**To:** design office
**Subject:** Kick-off, adjustable spokeshave

Chair makers, paddle makers and school workshops ask us for a spokeshave for curved edges that they can set without a hammer. We have none to sell them. We plan 20,000 a year, at a works cost of no more than 9 euros each.

**What users need**
- Push or pull with both hands, in large or small hands.
- A cut at least 45 mm wide, with shavings from the thinnest up to 0.5 mm.
- Depth that can be set to 0.05 mm. The edge must also withdraw at least 1 mm inside the sole for storage.
- One end of the edge set up to 1 mm deeper than the other, for a coarse and a fine side.
- Work on concave edges down to 150 mm radius.
- Setting the edge, and taking it out for sharpening, with the fingers alone.
- An edge that lasts in oak and can be restored on ordinary stones. At least 5 mm of it may be sharpened away before replacement.

**Limits**
- At most 280 mm long, for the tool-roll pocket, and at most 450 g.
- Hangs on 6 mm pegboard hooks.
- Heavy cut: 150 N at the edge. One hand may put 150 N on its grip.
- A 100 N knock on any control must not bend or break it.
- Stored in unheated sheds and used with damp hands. Surfaces that the hands touch must not rust over a winter.
- Any screw threads must come from our service set: No. 10-28, No. 12-24 or No. 12-28.

**Who makes it**
We are a general hand-tool works, with forging, turning, grinding, press work, wood turning, heat treatment, cold heading, plating and painting. Foundries for iron, bronze and aluminium, plastics moulders and spring makers are within reach.

Please come back with a layout, the choices you weighed and a check against this list.

---

## What the hand and the wood ask

A heavy cut pushes the edge back with 150 N. On a bed at 45° that is 106 N up the bed and 106 N into it. The clamp must hold the first share with finger force alone. I take a hard twist as 0.68 N·m. On a No. 10 screw it gives 0.68 / (0.2 × 0.00483) = 700 N.

The other cases are 150 N on one grip, taken 90 mm from the middle, and the 100 N knock.

## A short sole between two long grips

On a concave edge the sole touches at its two ends and the cutting edge must reach down to the wood. At 150 mm radius a 60 mm sole with the edge in the middle needs 30² / 300 = 3 mm of extra reach. I make the sole about 23 mm long in the direction of cut. The edge lies 9 mm from its front and 14.4 mm from its rear, so it needs 9 × 14.4 / 300 = 0.43 mm.

The middle block reaches about 36 mm to each side. Another 90 mm gives each hand a thumb rest and a grip, which makes 252 mm overall. The grips rise above the sole so that fingertips fit beneath.

## Options weighed

| Choice | Taken | Rejected, and why |
|---|---|---|
| Body | One ductile iron casting | Aluminium: soft sole that marks pale wood. Grey iron: cheaper but brittle; a fall on concrete may crack a handle, which can then snap under a push and throw the hand against the edge |
| Blade seat | 45°, bevel down | Low bed, bevel up: any drift of the bevel in sharpening changes the cutting angle, and the iron behind the mouth tapers to a feather |
| Depth control | Two nuts | One central nut: sets depth but cannot tilt the edge |
| Blade return | Nut collars in slots | Springs: more pieces, and they must overcome the blade's friction |
| Clamp | Rocking cap with thumbscrew | Thumbscrew straight through the cap into the bed: 700 N × 0.15 = 105 N of friction, no margin on 106 N |

## Nearly doubling the finger's force

The cap rocks under the head of a fixed centre screw. The thumbscrew lifts its apex 12.8 mm behind that screw, and the lip presses on the blade 15.9 mm in front of it. The lip gets 700 × 12.8 / 15.9 = 560 N, and the centre screw carries 1,260 N. Friction on the bed alone is then 0.15 × 1,260 = 190 N.

The cap is 3 mm strip. Across the centre screw it has about 45.2 mm of steel, so it bends at 8,960 / (45.2 × 3² / 6) = 132 MPa, against 355 MPa yield.

A keyhole frees the cap without a screwdriver: ease the thumbscrew, slide the cap 8.5 mm up and lift it over the head. The blade's 9.5 mm slot clears the 8.6 mm head too.

The lip must close across its width, or shavings wedge beneath it. Its underside is ground back by 3°, so the toe bears first. The centre screw may sit three quarters of a turn too deep, which tips the cap by 0.79 / 15.9 = 0.05, or 2.9°, and the toe still closes.

The passage for shavings is 4 mm wide at the toe. The mouth's front wall leans 20° forward, so the passage widens upward.

## Two nuts that push and pull

Each nut runs on a fixed stud parallel to the bed. Its 14 mm collar stands 1.5 mm into a cross slot of the blade and drives it both ways. One turn gives 0.907 × sin 45° = 0.64 mm of depth, so 0.05 mm is 28° of turn. No. 12-24 would be coarser.

The studs stand 35.5 mm apart, which leaves 21 mm between the knurled heads for the fingers. With slots 11.8 mm long and 3.35 mm of steel outside each, the blade comes to 54 mm wide.

With the nuts fully back, a knock on the middle of a nut's head acts 24.3 mm from the boss. A No. 12 stud sees 2,430 / 7.7 = 316 MPa at the thread's root. A No. 10 would see about 520 MPa, close to the 640 MPa yield of class 8.8.

## Pieces and processes

At 20,000 a year, patterns, press tools and heading dies pay.

| Piece | Material | Process | What it asks of the shape |
|---|---|---|---|
| Body | Ductile cast iron EN-GJS-400-15 | Sand cast, annealed, milled, broached, drilled, brushed, painted | Draft, rounded rims, grip walls of about 4 mm |
| Blade | Tool steel O1 | Pierced and blanked, hardened, ground, oiled | Slots and webs wider than the strip is thick, round inner corners |
| Cap | S355 strip | Blanked, bent, pierced, tapped, lip ground, nickel plated | One thickness, 3 mm bend radius |
| Centre screw | C10C | Headed, slotted, thread rolled, nickel plated | No undercut |
| Thumbscrew | C10C | Headed, knurl and thread rolled, nickel plated | Thread ends short of the head |
| Stud, 2 | 23MnB4 | Headed, thread rolled, hardened, phosphated | Chamfered ends, a wall round the socket |
| Adjusting nut, 2 | 11SMnPb30 | Turned, knurled and tapped in one chucking, nickel plated | A neck that a grooving tool can reach |

The mouth is cast closed and cut afterwards, because its 1 mm gap is too fine to leave to the casting. The keyhole is pierced after bending, because its wide end runs into the bend.

Ductile iron cast 4 mm thin can chill hard and brittle, so the castings are annealed before milling. The throat's corners come off the cutter sharp, and fingers reach past them for the blade. An abrasive brush, worked from above, rounds them by about 0.3 mm before painting; the model draws them sharp.

We buy in no finished parts. Thread locker, paint and oil are supplies.

## Putting it together

1. Drive both studs home on the floors of their holes, with thread locker.
2. Run on the nuts, collar first, to equal height.
3. Lay the blade on the bed with the collars in its slots.
4. Drive the centre screw through the blade's long slot and set its head to the cap's height.
5. Start the thumbscrew in the cap, pass the keyhole over the screw head and slide the cap down to its stops.
6. Level the edge, tighten and take a test shaving.

## Check against the brief

| Target | Verdict |
|---|---|
| Large or small hands, push or pull | To be tested |
| Cut 45 mm wide | Met: 54 mm edge, 52.5 mm lip |
| Shavings to 0.5 mm | Met: 1 mm gap along the sole, 0.7 mm square to the blade |
| Setting to 0.05 mm | 28° of nut, but the collars' 0.25 mm of play would let the edge shift by up to 0.18 mm as the clamp is tightened; to be tested |
| Withdraws 1 mm | Met: 1.6 mm |
| One end 1 mm deeper | Met: 2.3° of tilt gives 1.5 mm |
| 150 mm concave radius | Met: 0.93 mm of reach needed with a 0.5 mm shaving |
| 5 mm of sharpening | Met: 6.75 mm of forward travel; after 5 mm of wear the edge still reaches 1.2 mm |
| Fingers only | Met; the centre screw is set once, at assembly |
| Edge life in oak | To be tested, at about 61 HRC |
| 280 mm long | Met: 252 mm |
| 450 g | Estimated at 360 g; castings to be weighed |
| 6 mm hooks | Met: 7.5 mm holes |
| 150 N cut | Met: 190 N of friction against 106 N |
| 150 N on a grip | About 60 MPa in the handle's neck, against 250 MPa yield for the ductile iron; to be tested |
| 100 N knock | Studs 316 MPa, against 640 MPa yield at class 8.8. Clamped thumbscrew about 155 MPa; the yield of its headed C10C must be established before release. The iron bosses to be tested |
| No rust where hands touch | To be tested |
| Service threads | Met: all three are used |
| 9 euros | Not costed. Ductile iron, its anneal and the brushing add to it, and their price must be worked out before release. The strip cap, headed screws and the lack of springs serve it |

Weak spots, accepted:
- The raised grips need one sand core with a flat mould parting.
- Reversing a nut loses a little over a quarter of a turn, so the last move must be forward.
- With the blade drawn fully in, the thumbscrew's tip overhangs the long slot by 0.7 mm.
- With a worn-out blade the stud ends stand 7.4 mm beyond the nuts.

design.py (build123d, millimetres) builds the pieces and their assembly, and ends with product, the parts list, where each made piece names the folder of its shop programs. Its other words: bodies: what moves as one, the first standing still; joins: how the copies of a body hold; joints: a tree, each at 0 in the pose drawn; after: joints that move first; holds_by: the pair that keeps a setting, or hand, or load; lifted: off the floor for this move; stops: copies that meet at the end of a range; loops: pins that close a linkage; couples: gears, screws, belts and cables; order: each copy with the way it comes from, and how far; show: about six seconds of the product at work; comes_out: pulls right out; along: threaded on before the wire is fixed; yearly: how many are made in a year; spec: the ratings, loads, sizes and flows of such a product; turn: leaves its place by turning.

FILE: design.py
"""Adjustable spokeshave: a cast iron body, a blade that two nuts set, and a cap that clamps it."""
import functools
import math

from build123d import *


# The bed's frame: x across, y up the bed from the sole, z square to the bed. Sizes named _AT lie along its y.
BED_ANGLE = 45
BED = Plane.XY.rotated((BED_ANGLE, 0, 0))

# Threads: diameter and pitch
STUD_D, STUD_PITCH = 5.49, 0.907  # No. 12-28 UNF
SCREW_D, SCREW_PITCH = 5.49, 1.058  # No. 12-24 UNC
THUMB_D, THUMB_PITCH = 4.83, 0.907  # No. 10-28
STUD_CORE, SCREW_CORE, THUMB_CORE = 4.6, 4.5, 4  # their tap drills
THREAD_PLAY = 0.1  # off the pitch diameter of the rolled threads: class 2A, with room for the coat
POINT, RUNOUT, UNDER_HEAD_R = 0.7, 1.6, 0.3  # at the ends of the rolled threads

# Body. A row guides one section: x, y of the front and the rear, z of the front and the rear rim,
# z of the top (front, middle, rear), z of the underside (front, middle, rear).
ROWS = [
    (8, -13, 20, 3, 10.5, 5.5, 12, 19, -2, -2, 3),  # block
    (22, -13, 20, 3, 10.5, 5.5, 12, 19, -2, -2, 3),
    (30, -13, 17.5, 3, 10.5, 5.5, 12, 17.5, -2, -2, 1),
    (33.5, -9, 14.5, 3, 15, 6.5, 11.5, 16.5, -2, -2, 6),  # thumb rest, scooped up to a ridge at its rear
    (38.5, -4.5, 13.5, 6, 18.5, 9.5, 11, 17, 2.5, 2, 12),
    (45, -4.5, 13.5, 11.5, 21, 15, 14, 19, 8.5, 9, 15.5),
    (52, -6.5, 13.5, 15, 22, 20, 20.5, 23, 13, 15, 18),
    (59, -8, 13, 18, 20.5, 24, 26, 25.5, 15.5, 20, 18),  # domed handle
    (74, -9.5, 14.5, 20.5, 22.5, 26, 28.5, 27.5, 18.5, 24, 20.5),
    (90, -11, 16, 22.5, 25, 28.5, 31, 30, 21, 26.5, 23.5),
    (105, -11.5, 16.5, 21.5, 23.5, 27, 29.5, 28.5, 20, 25, 22),
    (117, -10.5, 15, 18, 19.5, 23, 25, 24, 16, 20.5, 17.5),
    (124, -5.5, 10, 16, 16.5, 20, 21, 20.5, 13.5, 14, 14),  # drooping tip
    (126, 0, 4, 16, 16, 17, 17, 17, 15, 15, 15),
]
RIM, DRAFT = 2.5, 0.005  # half the rounded rim's height, and the share of the width by which it leans in
FACE_Y = -12.3  # the flat face of the front bar
HANG_D, HANG_SINK_D, HANG_SPACING, HANG_Y, HANG_Z, HANG_LEAN = 7.5, 9, 200, 2, 29.5, 7  # square to the handle's top
HANG_HOLES = [Plane(origin=(side * HANG_SPACING / 2, HANG_Y, HANG_Z)).rotated((HANG_LEAN, side * HANG_LEAN, 0)) for side in (-1, 1)]
THROAT_W = 55
NOTCH_W, NOTCH_AT = 61, 10.5  # the steps that stop the cap's ears
CORNER_R = 1.6  # round corners behind the steps
MOUTH_GAP, FOOT_AT = 1, 1.5  # the gap ahead of the edge, and where the bed begins
MOUTH_LEAN = 20  # the mouth leans forward, so that the shaving's way widens
LOBE_W, LOBE_H, LOBE_AT, LOBE_T = 21, 13, 20, 6  # backs the blade under the thumbscrew
WEB_W, WEB_FROM, WEB_TO, WEB_SLOPE, WEB_R = 56, 16, 25.5, 60, 3  # ties the lobe to the bosses
POCKET_SPACING, POCKET_AT, POCKET_DEPTH = 14, 6.5, 2  # two tapered pockets in the bed
POCKET_R, POCKET_TIP_R, POCKET_L = 5, 1.4, 18  # the cone that shapes them
BOSS_D, BOSS_AT, BOSS_L, BOSS_END_R = 12, 26.5, 16.5, 5  # round the studs

# Studs
STUD_SPACING, STUD_DROP = 35.5, 5.5  # their axes lie so far under the bed
STUD_L, STUD_TAP, STUD_DRILL = 40, 11.5, 13  # length; depth of thread and hole in the boss
DOG_D, DOG_TIP_D, DOG_L = 4, 2, 4  # a dog point seats the stud on the hole's floor
SOCKET_AF, SOCKET_DEPTH = 2, 2.5  # for the hex key that drives it home
FLOOR_SLOPE = math.tan(math.radians(90 - 118 / 2))  # of the drill's point
STUD_IN = STUD_DRILL + (STUD_CORE - DOG_TIP_D) / 2 * FLOOR_SLOPE
STUD_XS = (-STUD_SPACING / 2, STUD_SPACING / 2)

# Blade
BLADE_W, SHOULDER_AT, ARCH_AT, SHOULDER_R = 54, 39.5, 45.5, 2
BLADE_T, BEVEL = 1.8, 30
COLLAR_AT, EYE_D, EYE_SPACING, WAIST = 36.8, 3.8, 8, 2.75  # the waisted slots for the nuts' collars, with 0.25 of play
SLOT_W, SLOT_FROM, SLOT_TO, SLOT_R = 9.5, 12.5, 27, 3  # passes the centre screw's head
EDGE_AT = -BLADE_T / math.tan(math.radians(BED_ANGLE))  # level with the sole
MOUTH_FRONT = -BLADE_T / math.sin(math.radians(BED_ANGLE)) - MOUTH_GAP
MOUTH = Plane(origin=(0, MOUTH_FRONT, 0)).rotated((MOUTH_LEAN, 0, 0))  # at the mouth's front edge, z up through it
MOUTH_L = MOUTH.to_local_coords(BED.from_local_coords((0, FOOT_AT))).Y

# Cap
CAP_T, CAP_GAP = 3, 1.8  # it stands so far off the blade
LIP_W, LIP_AT, LIP_ANGLE, LIP_R = 52.5, 1.6, 45, 3
LIP_RELIEF = 3  # the lip is undercut, so that its toe shuts on the blade however the cap rocks
EAR_W, EAR_AT, EAR_R, EAR_SHOULDER_R = 58.5, 15.5, 1.5, 0.5
EAR_FROM = NOTCH_AT + 0.1  # with room for the paint on the steps
FLANK = (17, 23)  # a point of the hollow flank
APEX_AT, APEX_R = 39.8, 6  # where the flanks would meet
KEY_D, KEY_AT, KEY_W = 9, 9, 5.8
CAP_TOP = BLADE_T + CAP_GAP + CAP_T
LIP_SIN, LIP_COS = math.sin(math.radians(LIP_ANGLE)), math.cos(math.radians(LIP_ANGLE))
LIP_L = (CAP_GAP + CAP_T - (LIP_R + CAP_T) * (1 - LIP_COS)) / LIP_SIN  # from the bend down to the blade
BEND_AT = LIP_AT + LIP_L * LIP_COS + (LIP_R + CAP_T) * LIP_SIN

# Centre screw and thumbscrew
SCREW_AT, SCREW_HEAD_D, SCREW_HEAD_H, SCREW_RIM = 17.5, 8.6, 3.2, 0.8
SCREW_L = 14.3  # 9/16 inch
DRIVER_W, DRIVER_DEPTH, DRIVER_TURN = 1.2, 1.8, 7
THUMB_AT, THUMB_HEAD_D, THUMB_HEAD_H, THUMB_L = 30.3, 12.7, 5, 9.5

# Adjusting nut
COLLAR_D, COLLAR_T, NECK_D, NECK_L = 14, 2.5, 7.5, 8
NUT_D, NUT_HEAD_H, CROWN_R, CROWN_D = 14.5, 4.8, 18, 6.5
CROWN_CENTRE = math.sqrt(CROWN_R ** 2 - NUT_D ** 2 / 4)  # under the top of the knurl
NUT_L = COLLAR_T + NECK_L + NUT_HEAD_H - CROWN_CENTRE + math.sqrt(CROWN_R ** 2 - CROWN_D ** 2 / 4)
KNURL_TEETH, KNURL_ANGLE, KNURL_DEPTH = 32, 30, 0.35
BREAK = 0.3  # chamfer on the knurled heads and the collar

FROM_BASE = (Align.CENTER, Align.MIN)


def on_bed(at, height=0):
    """A point in the middle, so far up the bed and so high over it."""
    return BED.from_local_coords((0, at, height))


def on_studs(at):
    """Planes square to the two studs, so far up the bed."""
    return [Plane(on_bed(at, -STUD_DROP) + (x, 0, 0), x_dir=(1, 0, 0), z_dir=BED.y_dir) for x in STUD_XS]


def all_rows():
    """Rows from tip to tip, twice as many, on the smooth curve that the given ones guide."""
    rows = [(-x, *rest) for x, *rest in ROWS[::-1]] + ROWS
    fine = [row for row in rows for _ in range(2)]
    for _ in range(3):
        fine = [[(p + q) / 2 for p, q in zip(a, b)] for a, b in zip(fine, fine[1:])]
    return [rows[0], *fine, rows[-1]]


def guided(points):
    """A cubic spline from the first point to the last, drawn toward those between."""
    spans = len(points) - 3
    return Edge.make_bspline(points, [0, 0, 0, *range(spans + 1), spans, spans, spans], 3)


def body_section(x, front, rear, front_rim, rear_rim, top_front, top_mid, top_rear, under_front, under_mid, under_rear):
    """Top and underside, guided by heights at set shares of the width, meet at the rims."""
    width = rear - front
    rim = min(RIM, width / 5)
    top = [(0, front_rim), (DRAFT, front_rim + rim), (0.2, top_front), (0.5, top_mid), (0.8, top_rear),
           (1 - DRAFT, rear_rim + rim), (1, rear_rim)]
    under = [(1, rear_rim), (1 - DRAFT, rear_rim - rim), (0.88, under_rear), (0.7, under_mid), (0.3, under_mid),
             (0.12, under_front), (DRAFT, front_rim - rim), (0, front_rim)]
    return Wire([guided([(x, front + share * width, z) for share, z in guide]) for guide in (top, under)])


@functools.cache
def body_form(stock=0):
    """Block, thumb rests and handles in one loft, with the lobe, its web and the studs' bosses."""
    with BuildPart() as boss:
        Cylinder(BOSS_D / 2, BOSS_L, align=(Align.CENTER, Align.CENTER, Align.MAX))
        fillet(boss.edges().sort_by(Axis.Z)[0], BOSS_END_R)
    with BuildSketch() as back:
        with Locations((0, LOBE_AT)):
            Ellipse(LOBE_W / 2, LOBE_H)
        with Locations((0, WEB_FROM)):
            Trapezoid(WEB_W, WEB_TO - WEB_FROM, WEB_SLOPE, align=FROM_BASE)
        fillet(back.vertices().filter_by_position(Axis.Y, WEB_TO - 1, WEB_TO + 1), WEB_R)
    with BuildPart() as form:
        add(Solid.make_loft([body_section(*row) for row in all_rows()]))
        extrude(BED.offset(-LOBE_T) * back.sketch, LOBE_T + stock, dir=BED.z_dir)
        with Locations(*on_studs(BOSS_AT)):
            add(boss)
    return form.part


def bed_pockets():
    with BuildPart() as pockets:
        with Locations(BED * Pos(0, POCKET_AT + POCKET_L / 2, POCKET_R - POCKET_DEPTH)):
            with GridLocations(POCKET_SPACING, 0, 2, 1):
                Cone(POCKET_R, POCKET_TIP_R, POCKET_L, rotation=(-90, 0, 0))
    return pockets.part


def make_body():
    with BuildPart() as body:
        add(body_form())
        split(bisect_by=Plane.XY)  # sole
        split(bisect_by=Plane((0, FACE_Y, 0), z_dir=(0, 1, 0)))  # face of the front bar
        with BuildSketch(BED):  # bed and throat, wider above the steps
            with Locations((0, FOOT_AT)):
                Rectangle(THROAT_W, ARCH_AT, align=FROM_BASE)
            with Locations((0, NOTCH_AT)):
                RectangleRounded(NOTCH_W, ARCH_AT, CORNER_R, align=FROM_BASE)
        extrude(amount=2 * CAP_TOP, mode=Mode.SUBTRACT)
        with BuildSketch(MOUTH):
            Rectangle(THROAT_W, MOUTH_L, align=FROM_BASE)
        extrude(amount=2 * CAP_TOP, both=True, mode=Mode.SUBTRACT)
        add(bed_pockets(), mode=Mode.SUBTRACT)
        with Locations(BED * Pos(0, SCREW_AT)):
            Hole(SCREW_D / 2)
        with Locations(*on_studs(BOSS_AT)):
            Hole(STUD_D / 2, STUD_TAP)
            Hole(STUD_CORE / 2, STUD_DRILL)
        with Locations(*on_studs(BOSS_AT - STUD_DRILL)):  # the floors on which the studs seat
            Cone(0, STUD_CORE / 2, STUD_CORE / 2 * FLOOR_SLOPE, align=(Align.CENTER, Align.CENTER, Align.MAX), mode=Mode.SUBTRACT)
        with Locations(*HANG_HOLES):
            CounterSinkHole(HANG_D / 2, HANG_SINK_D / 2, counter_sink_angle=90)
    return body.part


def waisted_slot():
    """Two eyes joined by flanks that bulge in, so that the blade can skew on the collar."""
    lean = 2 * math.atan((EYE_D - WAIST) / EYE_SPACING)
    x, y = EYE_SPACING / 2 - EYE_D / 2 * math.sin(lean), EYE_D / 2 * math.cos(lean)
    with BuildSketch() as slot:
        with BuildLine():
            for side in (1, -1):
                ThreePointArc((-x, side * y), (0, side * WAIST / 2), (x, side * y))
                ThreePointArc((side * x, y), (side * (EYE_SPACING + EYE_D) / 2, 0), (side * x, -y))
        make_face()
    return slot.sketch


def blade_outline():
    half, slot = BLADE_W / 2, waisted_slot()
    with BuildSketch() as outline:
        with BuildLine():
            Polyline((-half, SHOULDER_AT), (-half, EDGE_AT), (half, EDGE_AT), (half, SHOULDER_AT))
            ThreePointArc((half, SHOULDER_AT), (0, ARCH_AT), (-half, SHOULDER_AT))
        make_face()
        fillet(outline.vertices().group_by(Axis.Y)[-1], SHOULDER_R)
        with Locations((0, SLOT_FROM)):
            RectangleRounded(SLOT_W, SLOT_TO - SLOT_FROM, SLOT_R, align=FROM_BASE, mode=Mode.SUBTRACT)
        with Locations(*[(x, COLLAR_AT) for x in STUD_XS]):
            add(slot, mode=Mode.SUBTRACT)
    return outline.sketch


def make_blade():
    heel = EDGE_AT + BLADE_T / math.tan(math.radians(BEVEL))
    with BuildPart() as blade:
        extrude(blade_outline(), BLADE_T, dir=(0, 0, 1))
        with BuildSketch(Plane.YZ):  # the bevel faces the bed
            Polygon((EDGE_AT, 0), (heel, 0), (EDGE_AT, BLADE_T), align=None)
        extrude(amount=BLADE_W, both=True, mode=Mode.SUBTRACT)
    return blade.part


def cap_outline(front):
    """Lip, ears and flanks, from front up to the apex."""
    with BuildSketch() as outline:
        with BuildLine():
            Polyline((0, front), (LIP_W / 2, front), (LIP_W / 2, EAR_FROM), (EAR_W / 2, EAR_FROM), (EAR_W / 2, EAR_AT))
            ThreePointArc((EAR_W / 2, EAR_AT), FLANK, (0, APEX_AT))
            mirror(about=Plane.YZ)
        make_face()
        fillet(outline.vertices().sort_by(Axis.Y)[-1], APEX_R)
        fillet(outline.vertices().filter_by_position(Axis.Y, EAR_AT - 1, EAR_AT + 1), EAR_R)
        fillet(outline.vertices().filter_by_position(Axis.Y, EAR_FROM - 1, EAR_FROM + 1), EAR_SHOULDER_R)
    return outline.sketch


def keyhole():
    with BuildSketch() as hole:
        SlotCenterPoint((0, (KEY_AT + SCREW_AT) / 2), (0, SCREW_AT), KEY_W)
        with Locations((0, KEY_AT)):
            Circle(KEY_D / 2)
    return hole.sketch


def make_cap():
    middle = CAP_TOP - CAP_T / 2
    with BuildPart() as cap:
        with BuildSketch(Plane.YZ):  # the strip with its lip bent down
            with BuildLine():
                Line((APEX_AT, middle), (BEND_AT, middle))
                bend = JernArc((BEND_AT, middle), (-1, 0), LIP_R + CAP_T / 2, LIP_ANGLE)
                Line(bend @ 1, bend @ 1 + (bend % 1) * (LIP_L + CAP_T))
            trace(line_width=CAP_T)
        extrude(amount=EAR_W, both=True)
        extrude(cap_outline(EDGE_AT), 2 * CAP_TOP, dir=(0, 0, 1), mode=Mode.INTERSECT)
        with BuildSketch(Plane(origin=(0, LIP_AT, BLADE_T)).rotated((LIP_RELIEF, 0, 0))):  # the lip's ground underside
            Rectangle(EAR_W, 2 * BEND_AT)
        extrude(amount=-CAP_TOP, mode=Mode.SUBTRACT)
        extrude(keyhole(), CAP_TOP, dir=(0, 0, 1), mode=Mode.SUBTRACT)
        with Locations((0, THUMB_AT)):
            Hole(THUMB_D / 2)
    return cap.part


def blank_d(d, pitch):
    """The diameter on which a thread is rolled."""
    return d - 0.65 * pitch - THREAD_PLAY


def shank(d, pitch, length):
    """Half the outline of a rolled shank, from its tip up to the head at z = 0."""
    r, neck = d / 2, blank_d(d, pitch) / 2
    return [(0, -length), (r - POINT, -length), (r, POINT - length), (r, -RUNOUT), (neck, -RUNOUT), (neck, 0)]


def knurl(d, middle, height, hand):
    """One hand of the vee grooves of a diamond knurl."""
    with BuildPart() as groove:
        with BuildSketch(Plane(origin=(d / 2, 0, middle)).rotated((hand * KNURL_ANGLE, 0, 0))):
            Rectangle(KNURL_DEPTH * math.sqrt(2), KNURL_DEPTH * math.sqrt(2), rotation=45)
        extrude(amount=0.7 * height, both=True)
    return [groove.part.rotate(Axis.Z, 360 * k / KNURL_TEETH) for k in range(KNURL_TEETH)]


def make_centre_screw():
    r = SCREW_HEAD_D / 2
    with BuildPart() as screw:
        with BuildSketch(Plane.XZ) as half:
            with BuildLine():
                Polyline((0, SCREW_HEAD_H), *shank(SCREW_D, SCREW_PITCH, SCREW_L), (r, 0), (r, SCREW_RIM))
                TangentArc((0, SCREW_HEAD_H), (r, SCREW_RIM), tangent=(1, 0))
            make_face()
            fillet(half.vertices().filter_by_position(Axis.Y, -0.1, 0.1).sort_by(Axis.X)[0], UNDER_HEAD_R)
        revolve()
        with Locations((0, 0, SCREW_HEAD_H)):
            Box(2 * SCREW_HEAD_D, DRIVER_W, 2 * DRIVER_DEPTH, mode=Mode.SUBTRACT)
    return screw.part


def make_thumbscrew():
    r = THUMB_HEAD_D / 2
    with BuildPart() as screw:
        with BuildSketch(Plane.XZ) as half:
            Polygon(*shank(THUMB_D, THUMB_PITCH, THUMB_L), (r, 0), (r, THUMB_HEAD_H), (0, THUMB_HEAD_H), align=None)
            fillet(half.vertices().filter_by_position(Axis.Y, -0.1, 0.1).sort_by(Axis.X)[0], UNDER_HEAD_R)
            chamfer(half.vertices().group_by(Axis.X)[-1], BREAK)
        revolve()
        for hand in (1, -1):
            add(knurl(THUMB_HEAD_D, THUMB_HEAD_H / 2, THUMB_HEAD_H, hand), mode=Mode.SUBTRACT)
    return screw.part


def stud_outline(r):
    """Half the outline of a stud of that radius, from its dog point up."""
    dog, tip, end = DOG_D / 2, DOG_TIP_D / 2, STUD_D / 2 - POINT
    return [(0, 0), (tip, 0), (dog, (dog - tip) * FLOOR_SLOPE), (dog, DOG_L), (r, DOG_L + r - dog), (r, STUD_L - r + end), (end, STUD_L), (0, STUD_L)]


def make_stud():
    with BuildPart() as stud:
        with BuildSketch(Plane.XZ):
            Polygon(*stud_outline(STUD_D / 2), align=None)
        revolve()
        with BuildSketch(Plane.XY.offset(STUD_L)):
            RegularPolygon(SOCKET_AF / 2, 6, major_radius=False)
        extrude(amount=-SOCKET_DEPTH, mode=Mode.SUBTRACT)
    return stud.part


def make_adjusting_nut():
    bore, collar, neck, rim, head = STUD_D / 2, COLLAR_D / 2, NECK_D / 2, NUT_D / 2, COLLAR_T + NECK_L
    with BuildPart() as nut:
        with BuildSketch(Plane.XZ):
            with BuildLine():
                Polyline((CROWN_D / 2, NUT_L), (bore, NUT_L), (bore, 0), (collar - BREAK, 0), (collar, BREAK), (collar, COLLAR_T),
                         (neck, COLLAR_T), (neck, head), (rim - BREAK, head), (rim, head + BREAK), (rim, head + NUT_HEAD_H))
                RadiusArc((rim, head + NUT_HEAD_H), (CROWN_D / 2, NUT_L), -CROWN_R)
            make_face()
        revolve()
        for hand in (1, -1):
            add(knurl(NUT_D, head + NUT_HEAD_H / 2, NUT_HEAD_H, hand), mode=Mode.SUBTRACT)
    return nut.part


if __name__ == "__main__":
    stud, nut = make_stud(), make_adjusting_nut()
    assembly = Compound(children=[
        Location() * make_body(),  # Body-1
        BED.location * make_blade(),  # Blade-1
        BED.location * make_cap(),  # Cap-1
        BED.location * Location((0, SCREW_AT, CAP_TOP), DRIVER_TURN) * make_centre_screw(),  # Centre screw-1
        BED.location * Location((0, THUMB_AT, BLADE_T + THUMB_L)) * make_thumbscrew(),  # Thumbscrew-1
        *[place.location * stud for place in on_studs(BOSS_AT - STUD_IN)],  # Stud
        *[place.location * nut for place in on_studs(COLLAR_AT - COLLAR_T / 2)],  # Adjusting nut
    ])

# The ends of the blade's long slot stop its travel, and the side walls stop its skew.
ADVANCE = SLOT_TO - SCREW_AT - SCREW_D / 2
RETRACT = SCREW_AT - SCREW_D / 2 - SLOT_FROM
SKEW = math.degrees((THROAT_W - BLADE_W) / 2 / (NOTCH_AT - EDGE_AT))
CAP_SLIDE = SCREW_AT - KEY_AT + (KEY_D - SCREW_D) / 2  # until the keyhole's wide end meets the screw
UP_BED, OFF_BED = BED.y_dir, BED.z_dir
NUTS = {"left nut": 1, "right nut": 2}
COLLARS = {name: place.origin for name, place in zip(NUTS, on_studs(COLLAR_AT))}

product = {
    "name": "Adjustable spokeshave",
    "yearly": 20000,
    "pieces": {
        "Body": {"folder": "body", "material": "cast iron GJS-400-15", "finish": "black paint"},  # ductile; sole, bed and threads stay bare
        "Blade": {"folder": "blade", "material": "tool steel O1", "finish": "bright steel"},
        "Cap": {"folder": "cap", "material": "structural steel S355", "finish": "nickel"},  # the cold-forming strip S355MC
        "Centre screw": {"folder": "centre_screw", "material": "cold-heading steel C10C", "finish": "nickel"},
        "Thumbscrew": {"folder": "thumbscrew", "material": "cold-heading steel C10C", "finish": "nickel"},
        "Stud": {"folder": "stud", "material": "bolt steel 23MnB4", "finish": "steel"},  # phosphated matt grey
        "Adjusting nut": {"folder": "adjusting_nut", "material": "free-cutting steel 11SMnPb30", "finish": "nickel"},
    },
    # The centre screw counts as frame, though a screwdriver sets it to the cap's height and the clamp's pull locks it
    "bodies": {"frame": ["Body-1", "Stud-1", "Stud-2", "Centre screw-1"], "blade": ["Blade-1"], "cap": ["Cap-1"], "thumbscrew": ["Thumbscrew-1"],
               **{name: [f"Adjusting nut-{k}"] for name, k in NUTS.items()}},
    "joins": [["Stud-1", "Body-1", "glue"], ["Stud-2", "Body-1", "glue"]],  # screwed home on their points, with thread locker

    "joints": [
        # The cap also rocks under the screw's head, and lifts off where the keyhole's wide end lies under it
        {"name": "cap", "type": "slide", "on": "frame", "moves": "cap", "at": on_bed(SCREW_AT, CAP_TOP), "axis": UP_BED,
         "range": [0, CAP_SLIDE], "after": {"clamp": 90}, "holds_by": ["Thumbscrew-1", "Blade-1"]},
        # At 0 the tip meets the blade; an eighth of a turn more springs the cap and clamps
        {"name": "clamp", "type": "screw", "on": "cap", "moves": "thumbscrew", "at": on_bed(THUMB_AT, CAP_TOP), "axis": OFF_BED,
         "pitch": THUMB_PITCH, "range": [0, 360 * (CAP_GAP + CAP_T) / THUMB_PITCH], "comes_out": True},
        # The blade has no pivot: it floats and skews between the side walls, and tilts out over the screw's head once the cap is off
        {"name": "blade", "type": "turn-slide", "on": "frame", "moves": "blade", "at": on_bed(NOTCH_AT), "axis": UP_BED, "about": OFF_BED,
         "range": {"slide": [-ADVANCE, RETRACT], "turn": [-SKEW, SKEW]}, "after": {"clamp": 90},
         "holds_by": ["Thumbscrew-1", "Blade-1"], "lifted": True},
        # Turning a nut feeds it along its stud and drives its side of the blade; it runs off the stud once the blade is out
        *[{"name": name, "type": "turn-slide", "on": "frame", "moves": name, "at": at, "axis": UP_BED,
           "range": {"slide": [-ADVANCE, RETRACT]}, "after": {"clamp": 90}} for name, at in COLLARS.items()],
    ],
    "couples": [{"follows": f"{name}.slide", "drive": f"{name}.turn", "ratio": STUD_PITCH / 360, "between": [f"Adjusting nut-{k}", f"Stud-{k}"]}
                for name, k in NUTS.items()],
    "loops": [{"between": ["blade", name], "type": "slot", "at": at, "axis": OFF_BED, "along": [1, 0, 0]} for name, at in COLLARS.items()],
    "stops": [{"joint": "clamp", "at": 0, "between": ["Thumbscrew-1", "Blade-1"]},
              {"joint": "cap", "at": 0, "between": ["Cap-1", "Body-1"]},
              {"joint": "cap", "at": CAP_SLIDE, "between": ["Cap-1", "Centre screw-1"]},
              *[{"joint": "blade.slide", "at": at, "between": ["Blade-1", "Centre screw-1"]} for at in (-ADVANCE, RETRACT)],
              *[{"joint": "blade.turn", "at": at, "between": ["Blade-1", "Body-1"]} for at in (-SKEW, SKEW)]],
    "order": [
        {"put": ["Body-1"]},
        {"put": ["Stud-1", "Stud-2"], "from": UP_BED, "travel": 15},
        {"put": ["Adjusting nut-1", "Adjusting nut-2"], "from": UP_BED, "travel": 20},
        {"put": ["Blade-1"], "turn": {"at": on_bed(EDGE_AT, BLADE_T), "axis": [1, 0, 0], "angle": 10}, "from": UP_BED.rotate(Axis.X, 10), "travel": 30},
        {"put": ["Centre screw-1"], "from": OFF_BED, "travel": 15},
        {"group": "cap", "steps": [{"put": ["Cap-1"]}, {"put": ["Thumbscrew-1"], "from": OFF_BED, "travel": 10}]},
        {"put": ["@cap"], "path": [UP_BED * (SCREW_AT - KEY_AT), OFF_BED * 15]},
    ],
    "show": [
        {"move": {"clamp": 180}, "seconds": 0.8},
        {"move": {"left nut.turn": 720, "right nut.turn": 720}, "seconds": 1.2},
        {"move": {"left nut.turn": -1080, "right nut.turn": -1080}, "seconds": 1.8},
        {"move": {"left nut.turn": -180, "right nut.turn": 180}, "seconds": 1.2},
        {"move": {"left nut.turn": 0, "right nut.turn": 0}, "seconds": 0.7},
        {"move": {"clamp": 0}, "seconds": 0.8},
    ],
    "spec": {"size": [254, None, None], "grams": 360,
             "loads": [{"on": "Blade-1", "newtons": 150, "way": [0, 1, 0], "at": on_bed(EDGE_AT, BLADE_T)},  # a heavy cut
                       {"on": "Body-1", "newtons": 150, "way": [0, -1, -1], "at": [90, 2, 30]},  # one hand's full push on its handle
                       {"on": "Adjusting nut-1", "newtons": 100, "way": -OFF_BED, "at": on_studs(COLLAR_AT + NUT_L - NUT_HEAD_H)[0].origin},  # a knock
                       {"on": "Cap-1", "newtons": 700, "way": OFF_BED, "at": on_bed(THUMB_AT, CAP_TOP)}]},  # the thumbscrew at the fingers' full force
}
